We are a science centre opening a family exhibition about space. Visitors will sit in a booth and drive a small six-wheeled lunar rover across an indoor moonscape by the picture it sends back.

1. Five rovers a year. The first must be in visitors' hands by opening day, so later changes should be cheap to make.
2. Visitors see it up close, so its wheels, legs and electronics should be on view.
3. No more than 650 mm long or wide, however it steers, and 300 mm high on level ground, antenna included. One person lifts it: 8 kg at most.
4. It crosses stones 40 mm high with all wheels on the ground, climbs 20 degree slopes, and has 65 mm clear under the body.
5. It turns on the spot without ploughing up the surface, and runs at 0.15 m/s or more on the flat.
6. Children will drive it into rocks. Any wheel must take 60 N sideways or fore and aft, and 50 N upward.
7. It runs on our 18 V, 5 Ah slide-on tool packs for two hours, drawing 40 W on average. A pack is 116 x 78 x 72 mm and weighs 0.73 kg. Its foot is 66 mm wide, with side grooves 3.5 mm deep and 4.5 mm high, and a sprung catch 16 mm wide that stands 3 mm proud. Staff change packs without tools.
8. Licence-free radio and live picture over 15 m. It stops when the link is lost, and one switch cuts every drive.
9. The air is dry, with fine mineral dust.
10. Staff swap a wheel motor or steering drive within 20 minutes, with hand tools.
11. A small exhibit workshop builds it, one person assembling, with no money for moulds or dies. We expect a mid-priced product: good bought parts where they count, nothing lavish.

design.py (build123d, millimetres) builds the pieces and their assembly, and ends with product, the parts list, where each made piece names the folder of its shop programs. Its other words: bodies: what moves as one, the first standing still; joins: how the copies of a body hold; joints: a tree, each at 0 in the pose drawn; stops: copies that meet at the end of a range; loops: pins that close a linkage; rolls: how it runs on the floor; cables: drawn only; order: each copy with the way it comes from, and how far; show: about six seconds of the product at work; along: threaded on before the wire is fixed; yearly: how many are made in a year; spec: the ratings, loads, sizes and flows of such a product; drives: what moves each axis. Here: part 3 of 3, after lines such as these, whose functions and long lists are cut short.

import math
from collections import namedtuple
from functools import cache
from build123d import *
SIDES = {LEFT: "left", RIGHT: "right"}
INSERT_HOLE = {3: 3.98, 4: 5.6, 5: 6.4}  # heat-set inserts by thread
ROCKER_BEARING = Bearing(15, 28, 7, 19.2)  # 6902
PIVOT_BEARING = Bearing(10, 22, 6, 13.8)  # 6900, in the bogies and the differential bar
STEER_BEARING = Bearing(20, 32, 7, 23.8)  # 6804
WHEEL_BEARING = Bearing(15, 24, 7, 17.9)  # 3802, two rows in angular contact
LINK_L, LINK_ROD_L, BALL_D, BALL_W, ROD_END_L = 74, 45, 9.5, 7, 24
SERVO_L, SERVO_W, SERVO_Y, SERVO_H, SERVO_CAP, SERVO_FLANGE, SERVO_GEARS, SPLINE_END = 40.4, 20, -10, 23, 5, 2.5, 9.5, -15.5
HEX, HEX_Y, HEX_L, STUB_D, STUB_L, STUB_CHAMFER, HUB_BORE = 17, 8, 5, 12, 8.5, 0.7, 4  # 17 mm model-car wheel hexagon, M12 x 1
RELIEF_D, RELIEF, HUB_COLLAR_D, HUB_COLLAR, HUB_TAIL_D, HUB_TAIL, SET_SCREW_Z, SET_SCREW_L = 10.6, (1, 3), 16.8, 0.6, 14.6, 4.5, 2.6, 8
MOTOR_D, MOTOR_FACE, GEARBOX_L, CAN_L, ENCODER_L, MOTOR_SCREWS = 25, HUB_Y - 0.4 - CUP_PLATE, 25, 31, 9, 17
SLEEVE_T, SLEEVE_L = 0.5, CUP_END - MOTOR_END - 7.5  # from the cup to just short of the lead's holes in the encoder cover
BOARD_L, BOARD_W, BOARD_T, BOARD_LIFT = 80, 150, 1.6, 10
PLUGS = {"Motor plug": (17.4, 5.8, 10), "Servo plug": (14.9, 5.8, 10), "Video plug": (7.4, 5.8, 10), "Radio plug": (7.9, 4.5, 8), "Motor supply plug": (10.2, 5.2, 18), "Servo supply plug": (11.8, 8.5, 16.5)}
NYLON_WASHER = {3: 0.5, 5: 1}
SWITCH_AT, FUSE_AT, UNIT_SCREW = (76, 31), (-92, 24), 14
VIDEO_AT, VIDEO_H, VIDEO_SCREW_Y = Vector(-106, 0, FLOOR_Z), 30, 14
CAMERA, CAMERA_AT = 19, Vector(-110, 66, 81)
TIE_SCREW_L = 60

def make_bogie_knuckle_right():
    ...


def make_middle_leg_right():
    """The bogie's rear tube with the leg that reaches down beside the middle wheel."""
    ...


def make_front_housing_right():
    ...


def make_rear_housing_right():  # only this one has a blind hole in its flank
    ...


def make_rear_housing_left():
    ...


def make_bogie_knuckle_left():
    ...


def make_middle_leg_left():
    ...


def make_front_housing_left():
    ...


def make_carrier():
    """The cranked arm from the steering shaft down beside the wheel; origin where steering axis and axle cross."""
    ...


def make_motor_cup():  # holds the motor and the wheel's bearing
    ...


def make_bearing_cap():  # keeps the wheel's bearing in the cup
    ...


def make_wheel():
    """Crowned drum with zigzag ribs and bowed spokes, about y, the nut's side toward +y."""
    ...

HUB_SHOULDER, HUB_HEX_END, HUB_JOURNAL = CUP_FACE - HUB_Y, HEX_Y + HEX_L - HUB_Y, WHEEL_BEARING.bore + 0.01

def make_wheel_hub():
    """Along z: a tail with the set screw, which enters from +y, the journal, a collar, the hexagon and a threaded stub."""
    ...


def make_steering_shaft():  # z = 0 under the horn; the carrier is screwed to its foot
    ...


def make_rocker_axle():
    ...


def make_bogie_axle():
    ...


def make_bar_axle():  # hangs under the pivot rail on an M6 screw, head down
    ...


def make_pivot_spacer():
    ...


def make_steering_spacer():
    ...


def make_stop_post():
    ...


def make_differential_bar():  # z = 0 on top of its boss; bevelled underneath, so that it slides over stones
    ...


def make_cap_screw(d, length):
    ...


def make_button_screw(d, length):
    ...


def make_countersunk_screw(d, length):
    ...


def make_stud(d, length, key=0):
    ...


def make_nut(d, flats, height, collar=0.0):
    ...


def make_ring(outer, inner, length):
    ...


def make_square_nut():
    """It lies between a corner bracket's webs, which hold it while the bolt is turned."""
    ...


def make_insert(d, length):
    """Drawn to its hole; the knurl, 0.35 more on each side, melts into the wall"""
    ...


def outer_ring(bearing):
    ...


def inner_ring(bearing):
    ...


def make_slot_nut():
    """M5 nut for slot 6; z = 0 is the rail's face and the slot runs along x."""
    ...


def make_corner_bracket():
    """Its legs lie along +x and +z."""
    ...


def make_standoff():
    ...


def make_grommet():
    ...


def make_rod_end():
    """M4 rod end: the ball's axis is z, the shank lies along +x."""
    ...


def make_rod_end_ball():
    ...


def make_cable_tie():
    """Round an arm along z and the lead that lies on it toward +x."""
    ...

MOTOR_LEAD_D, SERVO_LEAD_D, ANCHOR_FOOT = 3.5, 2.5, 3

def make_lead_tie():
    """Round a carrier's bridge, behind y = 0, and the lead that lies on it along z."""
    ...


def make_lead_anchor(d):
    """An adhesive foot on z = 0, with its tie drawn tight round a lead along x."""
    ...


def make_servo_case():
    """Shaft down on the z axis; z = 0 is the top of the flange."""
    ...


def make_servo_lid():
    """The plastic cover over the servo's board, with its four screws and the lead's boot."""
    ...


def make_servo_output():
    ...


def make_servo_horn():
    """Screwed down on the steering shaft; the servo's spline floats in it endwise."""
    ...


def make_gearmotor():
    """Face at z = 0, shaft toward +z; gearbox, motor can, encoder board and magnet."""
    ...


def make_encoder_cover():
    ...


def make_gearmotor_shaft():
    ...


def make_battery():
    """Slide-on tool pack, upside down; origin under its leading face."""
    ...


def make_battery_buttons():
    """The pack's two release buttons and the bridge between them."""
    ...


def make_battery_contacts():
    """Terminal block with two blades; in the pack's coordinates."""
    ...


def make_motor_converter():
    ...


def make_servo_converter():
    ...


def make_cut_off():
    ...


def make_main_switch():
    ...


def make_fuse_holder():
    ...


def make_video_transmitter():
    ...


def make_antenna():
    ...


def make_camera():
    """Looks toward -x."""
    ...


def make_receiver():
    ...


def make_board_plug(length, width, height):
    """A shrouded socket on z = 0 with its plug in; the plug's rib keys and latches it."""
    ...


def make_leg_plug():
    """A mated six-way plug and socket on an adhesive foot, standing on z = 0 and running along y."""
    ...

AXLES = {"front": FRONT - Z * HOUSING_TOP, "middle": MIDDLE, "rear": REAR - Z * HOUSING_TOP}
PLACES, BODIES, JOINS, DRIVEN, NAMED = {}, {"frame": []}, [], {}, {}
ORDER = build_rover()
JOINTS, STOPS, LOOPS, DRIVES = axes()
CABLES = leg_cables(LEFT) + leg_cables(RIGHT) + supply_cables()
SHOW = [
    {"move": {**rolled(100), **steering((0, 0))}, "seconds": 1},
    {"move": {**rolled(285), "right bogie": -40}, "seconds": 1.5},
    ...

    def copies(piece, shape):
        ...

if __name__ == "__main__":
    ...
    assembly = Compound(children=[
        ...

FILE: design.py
        *copies("Bogie knuckle left", make_bogie_knuckle_left()),  # Bogie knuckle left
        *copies("Bogie knuckle right", make_bogie_knuckle_right()),  # Bogie knuckle right
        *copies("Middle leg left", make_middle_leg_left()),  # Middle leg left
        *copies("Middle leg right", make_middle_leg_right()),  # Middle leg right
        *copies("Front housing left", make_front_housing_left()),  # Front housing left
        *copies("Front housing right", make_front_housing_right()),  # Front housing right
        *copies("Rear housing left", make_rear_housing_left()),  # Rear housing left
        *copies("Rear housing right", make_rear_housing_right()),  # Rear housing right
        *copies("Carrier", make_carrier()),  # Carrier
        *copies("Motor cup", make_motor_cup()),  # Motor cup
        *copies("Bearing cap", make_bearing_cap()),  # Bearing cap
        *copies("Wheel", make_wheel()),  # Wheel
        *copies("Differential bar", make_differential_bar()),  # Differential bar
        *copies("Wheel hub", make_wheel_hub()),  # Wheel hub
        *copies("Steering shaft", make_steering_shaft()),  # Steering shaft
        *copies("Pivot spacer", make_pivot_spacer()),  # Pivot spacer
        *copies("Steering spacer", make_steering_spacer()),  # Steering spacer
        *copies("Rocker axle", make_rocker_axle()),  # Rocker axle
        *copies("Bogie axle", make_bogie_axle()),  # Bogie axle
        *copies("Bar axle", make_bar_axle()),  # Bar axle
        *copies("Stop post", make_stop_post()),  # Stop post
        *copies("Slot nut", make_slot_nut()),  # Slot nut
        *copies("Corner bracket", make_corner_bracket()),  # Corner bracket
        *copies("Standoff", make_standoff()),  # Standoff
        *copies("Grommet", make_grommet()),  # Grommet
        *copies("Large washer M6", make_ring(18, 6.4, 1.6)),  # Large washer M6
        *copies("Large washer M3", make_ring(9, 3.2, 0.8)),  # Large washer M3
        *copies("Square nut", make_square_nut()),  # Square nut
        *copies("Motor lead anchor", make_lead_anchor(MOTOR_LEAD_D)),  # Motor lead anchor
        *copies("Servo lead anchor", make_lead_anchor(SERVO_LEAD_D)),  # Servo lead anchor
        *copies("Cable tie", make_cable_tie()),  # Cable tie
        *copies("Lead tie", make_lead_tie()),  # Lead tie
        *copies("Motor sleeve", make_ring(MOTOR_D + 2 * SLEEVE_T, MOTOR_D, SLEEVE_L)),  # Motor sleeve
        *copies("Felt ring", make_ring(11, 8.1, 0.5)),  # Felt ring
        *copies("Wheel nut", make_nut(STUB_D, HEX, 5)),  # Wheel nut
        *copies("Rod end", make_rod_end()),  # Rod end
        *copies("Rod end ball", make_rod_end_ball()),  # Rod end ball
        *copies("Servo case", make_servo_case()),  # Servo case
        *copies("Servo lid", make_servo_lid()),  # Servo lid
        *copies("Servo output", make_servo_output()),  # Servo output
        *copies("Servo horn", make_servo_horn()),  # Servo horn
        *copies("Encoder cover", make_encoder_cover()),  # Encoder cover
        *copies("Wheel motor", make_gearmotor()),  # Wheel motor
        *copies("Wheel motor shaft", make_gearmotor_shaft()),  # Wheel motor shaft
        *copies("Battery", make_battery()),  # Battery
        *copies("Battery buttons", make_battery_buttons()),  # Battery buttons
        *copies("Battery contacts", make_battery_contacts()),  # Battery contacts
        *copies("Motor converter", make_motor_converter()),  # Motor converter
        *copies("Servo converter", make_servo_converter()),  # Servo converter
        *copies("Cut-off module", make_cut_off()),  # Cut-off module
        *copies("Main switch", make_main_switch()),  # Main switch
        *copies("Fuse holder", make_fuse_holder()),  # Fuse holder
        *copies("Video transmitter", make_video_transmitter()),  # Video transmitter
        *copies("Antenna", make_antenna()),  # Antenna
        *copies("Camera", make_camera()),  # Camera
        *copies("Radio receiver", make_receiver()),  # Radio receiver
        *copies("Leg plug", make_leg_plug()),  # Leg plug
        *copies("Motor plug", make_board_plug(*PLUGS["Motor plug"])),  # Motor plug
        *copies("Servo plug", make_board_plug(*PLUGS["Servo plug"])),  # Servo plug
        *copies("Video plug", make_board_plug(*PLUGS["Video plug"])),  # Video plug
        *copies("Radio plug", make_board_plug(*PLUGS["Radio plug"])),  # Radio plug
        *copies("Motor supply plug", make_board_plug(*PLUGS["Motor supply plug"])),  # Motor supply plug
        *copies("Servo supply plug", make_board_plug(*PLUGS["Servo supply plug"])),  # Servo supply plug
        *copies("Frame screw", make_button_screw(5, 8)),  # Frame screw
        *copies("Block screw", make_button_screw(5, 10)),  # Block screw
        *copies("Rail bolt", make_button_screw(5, 30)),  # Rail bolt
        *copies("Bar screw", make_button_screw(6, 35)),  # Bar screw
        *copies("Button screw M3x6", make_button_screw(3, 6)),  # Button screw M3x6
        *copies("Button screw M3x8", make_button_screw(3, 8)),  # Button screw M3x8
        *copies("Button screw M4x10", make_button_screw(4, 10)),  # Button screw M4x10
        *copies("Stop screw", make_button_screw(5, 20)),  # Stop screw
        *copies("Button screw M4x16", make_button_screw(4, 16)),  # Button screw M4x16
        *copies("Camera screw", make_cap_screw(2, 6)),  # Camera screw
        *copies("Cap screw M4x16", make_cap_screw(4, 16)),  # Cap screw M4x16
        *copies("Tie screw", make_cap_screw(5, TIE_SCREW_L)),  # Tie screw
        *copies("Pivot bolt", make_button_screw(6, 55)),  # Pivot bolt
        *copies("Countersunk screw M3x6", make_countersunk_screw(3, 6)),  # Countersunk screw M3x6
        *copies("Countersunk screw M3x10", make_countersunk_screw(3, 10)),  # Countersunk screw M3x10
        *copies("Countersunk screw M4x16", make_countersunk_screw(4, 16)),  # Countersunk screw M4x16
        *copies("Countersunk screw M4x20", make_countersunk_screw(4, 20)),  # Countersunk screw M4x20

        *copies("Set screw", make_stud(3, SET_SCREW_L, 1.5)),  # Set screw
        *copies("Link rod", make_stud(4, LINK_ROD_L)),  # Link rod
        *copies("Nut M4", make_nut(4, 7, 3.2)),  # Nut M4
        *copies("Lock nut M4", make_nut(4, 7, 3.2, 1.8)),  # Lock nut M4
        *copies("Lock nut M6", make_nut(6, 10, 5.2, 1.8)),  # Lock nut M6
        *copies("Fuse holder nut", make_nut(12, 18, 6)),  # Fuse holder nut
        *copies("Washer M4", make_ring(9, 4.3, 0.8)),  # Washer M4
        *copies("Washer M5", make_ring(10, 5.3, 1)),  # Washer M5
        *copies("Washer M6", make_ring(12, 6.4, 1.6)),  # Washer M6
        *copies("Nylon washer M3", make_ring(7, 3.2, NYLON_WASHER[3])),  # Nylon washer M3
        *copies("Nylon washer M5", make_ring(10, 5.3, NYLON_WASHER[5])),  # Nylon washer M5
        *copies("Short insert M3", make_insert(3, 4)),  # Short insert M3
        *copies("Insert M3", make_insert(3, 6)),  # Insert M3
        *copies("Short insert M4", make_insert(4, 6)),  # Short insert M4
        *copies("Insert M4", make_insert(4, 8)),  # Insert M4
        *copies("Insert M5", make_insert(5, 8)),  # Insert M5
        *copies("Steering bearing outer ring", outer_ring(STEER_BEARING)),  # Steering bearing outer ring
        *copies("Steering bearing inner ring", inner_ring(STEER_BEARING)),  # Steering bearing inner ring
        *copies("Rocker bearing outer ring", outer_ring(ROCKER_BEARING)),  # Rocker bearing outer ring
        *copies("Rocker bearing inner ring", inner_ring(ROCKER_BEARING)),  # Rocker bearing inner ring
        *copies("Pivot bearing outer ring", outer_ring(PIVOT_BEARING)),  # Pivot bearing outer ring
        *copies("Pivot bearing inner ring", inner_ring(PIVOT_BEARING)),  # Pivot bearing inner ring
        *copies("Wheel bearing outer ring", outer_ring(WHEEL_BEARING)),  # Wheel bearing outer ring
        *copies("Wheel bearing inner ring", inner_ring(WHEEL_BEARING)),  # Wheel bearing inner ring
    ])


def made(folder, material, finish, **more):
    return {"folder": folder, "material": material, "finish": finish, **more}


def unit(name, finish, grams, **more):
    return {"bought": name, "finish": finish, "grams": grams, **more}


def thread(male, d, pitch, start, end):
    return {"male": male, "d": d, "pitch": pitch, "from": list(start), "to": list(end)}


def insert(d, pitch, length, knurl, grams):
    name = f"brass heat-set insert M{d} x {length}, knurl {knurl}, for a hole of {INSERT_HOLE[d]}"
    return unit(name, "brass", grams, material="brass", threads=[thread(False, d, pitch, (0, 0, 0), (0, 0, -length))])


def sealed(number, bearing):
    return {"bought": f"deep-groove ball bearing {number}-2RS, {bearing.bore} x {bearing.outside} x {bearing.width}", "finish": "steel", "material": "steel"}


DARK, TINTED = "#47464e plastic", "#4f93b8 clear"
SERVO = "digital servo 40 kg cm 7.4 V 4 A, metal gears, standard case"
GEARMOTOR = "DC gear motor 25 mm 12 V 1.3 A 171:1 35 rpm with Hall encoder"
BATTERY = "slide-on tool battery pack 18 V 5 Ah with protection board and thermistor"
ROD_END = "rod end M4"
WHEEL_BEARING_NAME = "double-row angular contact ball bearing 3802-2RS, 15 x 24 x 7"
UNIT_THREADS = [thread(False, 3, 0.5, (s * UNIT_SCREW, 0, 0), (s * UNIT_SCREW, 0, 7)) for s in SIDES]
WHEELS = [f"{leg} {side} wheel" for side in SIDES.values() for leg in AXLES]

product = {
    "name": "Six-wheeled lunar rover",
    "yearly": 5,
    "pieces": {
        "Long rail": made("long_rail", "aluminium 6063-T6", "anodised aluminium"),
        "Lower rail": made("lower_rail", "aluminium 6063-T6", "anodised aluminium"),
        "Cross rail": made("cross_rail", "aluminium 6063-T6", "anodised aluminium"),
        "Post": made("post", "aluminium 6063-T6", "anodised aluminium"),
        "Pivot rail": made("pivot_rail", "aluminium 6063-T6", "anodised aluminium"),
        "Side block": made("side_block", "PETG", "#e9e7df plastic"),
        "Side cover": made("side_cover", "PETG", "#f29100 plastic"),
        "Floor": made("floor", "acrylic", TINTED),
        "Front panel": made("front_panel", "acrylic", TINTED),
        "Top strip": made("top_strip", "PETG", "black plastic"),
        "Battery holder": made("battery_holder", "PA12", "white plastic"),
        "Camera bracket": made("camera_bracket", "resin", "clear"),
        "Controller board": made("controller_board", "FR4", "green plastic"),
        "Rocker left": made("rocker_left", "PA12", DARK),
        "Rocker right": made("rocker_right", "PA12", DARK),
        "Bogie knuckle left": made("bogie_knuckle_left", "PA12", DARK),
        "Bogie knuckle right": made("bogie_knuckle_right", "PA12", DARK),
        "Middle leg left": made("middle_leg_left", "PA12", DARK),
        "Middle leg right": made("middle_leg_right", "PA12", DARK),
        "Front housing left": made("front_housing_left", "PA12", DARK),
        "Front housing right": made("front_housing_right", "PA12", DARK),
        "Rear housing left": made("rear_housing_left", "PA12", DARK),
        "Rear housing right": made("rear_housing_right", "PA12", DARK),
        "Carrier": made("carrier", "PA12", DARK),
        "Motor cup": made("motor_cup", "PA12", DARK),
        "Bearing cap": made("bearing_cap", "PA12", DARK),
        "Wheel": made("wheel", "PA12", DARK),
        "Differential bar": made("differential_bar", "PA12", DARK),
        "Wheel hub": made("wheel_hub", "aluminium 6061-T6", "#a8231c anodised aluminium", threads=[thread(True, STUB_D, 1, (0, 0, HUB_HEX_END + STUB_L), (0, 0, HUB_HEX_END + RELIEF[1])), thread(False, 3, 0.5, (0, HUB_TAIL_D / 2, SET_SCREW_Z), (0, HUB_BORE / 2, SET_SCREW_Z))]),
        "Steering shaft": made("steering_shaft", "aluminium 6061-T6", "aluminium"),
        "Pivot spacer": made("pivot_spacer", "aluminium 6061-T6", "aluminium"),
        "Steering spacer": made("steering_spacer", "aluminium 6061-T6", "aluminium"),
        "Rocker axle": made("rocker_axle", "aluminium 6061-T6", "aluminium"),
        "Bogie axle": made("bogie_axle", "aluminium 7075-T6", "aluminium"),
        "Bar axle": made("bar_axle", "aluminium 6061-T6", "aluminium"),
        "Stop post": made("stop_post", "aluminium 6061-T6", "aluminium"),
        "Slot nut": unit("slot nut M5 for slot 6, with spring ball", "zinc steel", 2.1, material="steel", threads=[thread(False, 5, 0.8, (0, 0, -0.6), (0, 0, -5))]),
        "Corner bracket": unit("die-cast corner bracket 20 x 20 for slot 6", "aluminium", 7, material="aluminium"),
        "Standoff": unit("hexagon spacer M3 x 10", "brass", 1.6, material="brass", threads=[thread(False, 3, 0.5, (0, 0, 0), (0, 0, BOARD_LIFT))]),
        "Grommet": unit("cable grommet 18 x 22 x 3", "black rubber", 1.4, material="rubber"),
        "Large washer M6": unit("large washer ISO 7093 M6", "zinc steel", 2.8, material="steel"),
        "Large washer M3": unit("large washer ISO 7093 M3", "zinc steel", 0.35, material="steel"),
        "Square nut": unit("square nut M5, 12 x 12 x 3, for profile slots", "zinc steel", 2.9, material="steel", threads=[thread(False, 5, 0.8, (0, 0, 0), (0, 0, 3))]),
        "Motor lead anchor": unit("adhesive tie mount 12.5 x 12.5 with a tie 2.5 x 100", "black plastic", 0.5, material="PA6"),
        "Servo lead anchor": unit("adhesive tie mount 12.5 x 12.5 with a tie 2 x 70", "black plastic", 0.5, material="PA6"),
        "Cable tie": unit("cable tie 2.5 x 100", "black plastic", 0.3, material="PA6", flexible=True),
        "Lead tie": unit("cable tie 2.5 x 60", "black plastic", 0.2, material="PA6", flexible=True),
        "Motor sleeve": unit("thin heat-shrink sleeve, 26 across and 41 long when shrunk", "black plastic", 1.6),
        "Felt ring": unit("self-adhesive felt ring 11 x 8.1 x 0.5", "black rubber", 0.01),
        "Wheel nut": unit("model-car wheel nut 17 mm M12x1, serrated", "aluminium", 1.9, material="aluminium", threads=[thread(False, STUB_D, 1, (0, 0, 0), (0, 0, 5))]),
        "Rod end": unit(ROD_END, "#3d3d42 plastic", 7, threads=[thread(False, 4, 0.7, (ROD_END_L, 0, 0), (ROD_END_L - 12, 0, 0))]),
        "Rod end ball": unit(ROD_END, "steel", 2.5),
        "Servo case": unit(SERVO, "#1c4a94 paint", 64),
        "Servo lid": unit(SERVO, "black plastic", 4),
        "Servo output": unit(SERVO, "steel", 2.2, threads=[thread(False, 3, 0.5, (0, 0, SPLINE_END), (0, 0, SPLINE_END + 7))]),
        "Servo horn": unit("aluminium disc horn 25T, 24 across, four plain holes on 14", "aluminium", 3, material="aluminium"),
        "Encoder cover": unit(GEARMOTOR, "black plastic", 1),
        "Wheel motor": unit(GEARMOTOR, "zinc steel", 102, threads=[thread(False, 3, 0.5, (u * MOTOR_SCREWS / 2, 0, 0), (u * MOTOR_SCREWS / 2, 0, -4.5)) for u in (-1, 1)]),
        "Wheel motor shaft": unit(GEARMOTOR, "steel", 1.8),
        "Battery": unit(BATTERY, "#2b2a2c plastic", 720),
        "Battery buttons": unit(BATTERY, "#b3261e plastic", 8),
        "Battery contacts": unit("terminal block for 18 V tool packs, 30 A", "black plastic", 9),
        "Motor converter": unit("step-down converter module 18 V to 12 V 10 A, finned case", "#1f5a9e paint", 75, threads=UNIT_THREADS),
        "Servo converter": unit("step-down converter module 18 V to 7.4 V 10 A, finned case", "#2f74b0 paint", 50, threads=UNIT_THREADS),
        "Cut-off module": unit("low-voltage cut-off module 15 V 20 A", "black plastic", 35, threads=UNIT_THREADS),
        "Main switch": {"bought": "SWITCH rocker"},
        "Fuse holder": unit("panel fuse holder with fuse 5 x 20, 10 A", "black plastic", 6, threads=[thread(True, 12, 1, (0, 0, 0), (0, 0, -12))]),
        "Video transmitter": unit("video transmitter module 5.8 GHz 25 mW, 12 V 2 W, with 5 V camera output", "black paint", 45, threads=[thread(True, 6.35, 0.706, (0, 0, VIDEO_H + 10), (0, 0, VIDEO_H + 4))] + [thread(False, 3, 0.5, (0, s * VIDEO_SCREW_Y, 0), (0, s * VIDEO_SCREW_Y, 7)) for s in SIDES]),
        "Antenna": unit("rod antenna 5.8 GHz, SMA", "black plastic", 10, threads=[thread(False, 6.35, 0.706, (0, 0, 0), (0, 0, 6.5))]),
        "Camera": unit("camera module 19 x 19, 5 V 0.5 W", "#55524f plastic", 8, threads=[thread(False, 2, 0.4, (0, s * CAMERA / 2, 0), (0, s * 5, 0)) for s in SIDES]),
        "Radio receiver": unit("radio receiver module 2.4 GHz, 5 V, with a serial output at 3.3 V level", "black plastic", 12),
        "Leg plug": unit("six-way plug and socket 5 A on an adhesive foot", "#dcdce4 plastic", 8),
        "Motor plug": unit("keyed socket and plug JST XH, six-way, 3 A", "white plastic", 1),
        "Servo plug": unit("keyed socket and plug JST XH, five-way, 3 A", "white plastic", 0.9),
        "Video plug": unit("keyed socket and plug JST XH, two-way, 3 A", "white plastic", 0.4),
        "Radio plug": unit("keyed socket and plug JST PH, three-way, 2 A", "white plastic", 0.3),
        "Motor supply plug": unit("keyed socket and plug XT30, two-way, 15 A", "#e8c51c plastic", 2),
        "Servo supply plug": unit("keyed and latched socket and plug JST VH, three-way, 10 A", "white plastic", 2),
        "Frame screw": {"bought": "ISO7380 M5x8", "finish": "zinc steel"},
        "Block screw": {"bought": "ISO7380 M5x10", "finish": "zinc steel"},
        "Rail bolt": {"bought": "ISO7380 M5x30", "finish": "zinc steel"},
        "Bar screw": {"bought": "ISO7380 M6x35", "finish": "zinc steel"},
        "Button screw M3x6": {"bought": "ISO7380 M3x6", "finish": "zinc steel"},
        "Button screw M3x8": {"bought": "ISO7380 M3x8", "finish": "zinc steel"},
        "Button screw M4x10": {"bought": "ISO7380 M4x10", "finish": "zinc steel"},
        "Stop screw": {"bought": "ISO7380 M5x20", "finish": "zinc steel"},
        "Button screw M4x16": {"bought": "ISO7380 M4x16", "finish": "zinc steel"},
        "Camera screw": {"bought": "ISO4762 M2x6", "finish": "zinc steel"},
        "Cap screw M4x16": {"bought": "ISO4762 M4x16", "finish": "zinc steel"},
        "Tie screw": {"bought": "ISO4762 M5x60", "finish": "zinc steel"},
        "Pivot bolt": {"bought": "ISO7380 M6x55", "finish": "blackened steel"},
        "Countersunk screw M3x6": {"bought": "ISO10642 M3x6", "finish": "zinc steel"},
        "Countersunk screw M3x10": {"bought": "ISO10642 M3x10", "finish": "zinc steel"},
        "Countersunk screw M4x16": {"bought": "ISO10642 M4x16", "finish": "zinc steel"},
        "Countersunk screw M4x20": {"bought": "ISO10642 M4x20", "finish": "zinc steel"},
        "Set screw": {"bought": "ISO4026 M3x8"},
        "Link rod": {"bought": "ROD M4x45"},
        "Nut M4": {"bought": "ISO4032 M4"},
        "Lock nut M4": {"bought": "ISO10511 M4"},
        "Lock nut M6": {"bought": "ISO7040 M6"},
        "Fuse holder nut": {"bought": "ISO4035 M12x1"},
        "Washer M4": {"bought": "ISO7089 M4"},
        "Washer M5": {"bought": "ISO7089 M5"},
        "Washer M6": {"bought": "ISO7089 M6"},
        "Nylon washer M3": {"bought": "NYLON M3"},
        "Nylon washer M5": {"bought": "NYLON M5"},
        "Short insert M3": {"bought": "INSERT M3x4"},
        "Insert M3": {"bought": "INSERT M3x6"},
        "Short insert M4": insert(4, 0.7, 6, 6.3, 0.8),
        "Insert M4": insert(4, 0.7, 8, 6.3, 1),
        "Insert M5": insert(5, 0.8, 8, 7.1, 1),
        "Steering bearing outer ring": sealed(6804, STEER_BEARING),
        "Steering bearing inner ring": sealed(6804, STEER_BEARING),
        "Rocker bearing outer ring": sealed(6902, ROCKER_BEARING),
        "Rocker bearing inner ring": sealed(6902, ROCKER_BEARING),
        "Pivot bearing outer ring": sealed(6900, PIVOT_BEARING),
        "Pivot bearing inner ring": sealed(6900, PIVOT_BEARING),
        "Wheel bearing outer ring": unit(WHEEL_BEARING_NAME, "steel", 5.5, material="steel"),
        "Wheel bearing inner ring": unit(WHEEL_BEARING_NAME, "steel", 3.5, material="steel"),
    },
    "bodies": BODIES,
    "joins": JOINS,
    "joints": JOINTS,
    "stops": STOPS,
    "loops": LOOPS,
    "drives": DRIVES,
    "rolls": {"along": [-1, 0, 0], "wheels": [[wheel, NAMED[wheel]] for wheel in WHEELS if wheel != "front right wheel"]},
    # Rails:
    #   18 V, 10 A: pack > contacts > fuse > main switch > cut-off module > both converters. The switch is the stop and cuts every drive.
    #   12 V, 10 A: motor converter > XT30 plug > six DRV8871 bridges (limit 0.7 A, which keeps a blocked wheel at its gearbox's peak torque; without it a motor stalls at 1.3 A), the 5 V regulator, and the video plug behind a 0.5 A PTC fuse.
    #   7.4 V, 10 A: servo converter > VH plug > four servo plugs, each behind a 3 A PTC fuse (a servo stalls at 4 A). The VH plug's third wire brings the pack's volts to the controller.
    #   5 V, 0.5 A: regulator on the board > microcontroller module, radio receiver, and 3.3 V for encoders, servo pulse chip and tilt sensor.
    # Each wheel motor and its encoder: a six-core lead to a six-way plug beside its bridge; the middle leads pass a leg plug.
    # Each servo: a three-core lead of 0.34 mm2 to its five-way plug, plus and minus on two pins each, pulsed by the PCA9685. Receiver: a three-core lead to the serial input.
    # The controller reads the tilt sensor and, past 35 degrees of pitch or roll, lets the wheels run only back the way they came.
    # Transmitter: two cores from the video plug. Camera: three cores from the transmitter. There are no brakes or fans.
    "cables": CABLES,
    "order": ORDER,
    "show": SHOW,
    "spec": {"grams": 7000, "volts": 18, "watts": 40, "run_hours": 2,
             "loads": [{"on": NAMED["rear left wheel"], "newtons": newtons, "way": way} for newtons, way in ((50, [0, 0, 1]), (60, [0, 1, 0]), (60, [-1, 0, 0]))]
             + [{"on": NAMED["front left wheel"], "newtons": 60, "way": way} for way in ([1, 0, 0], [0, 1, 0])]},
}
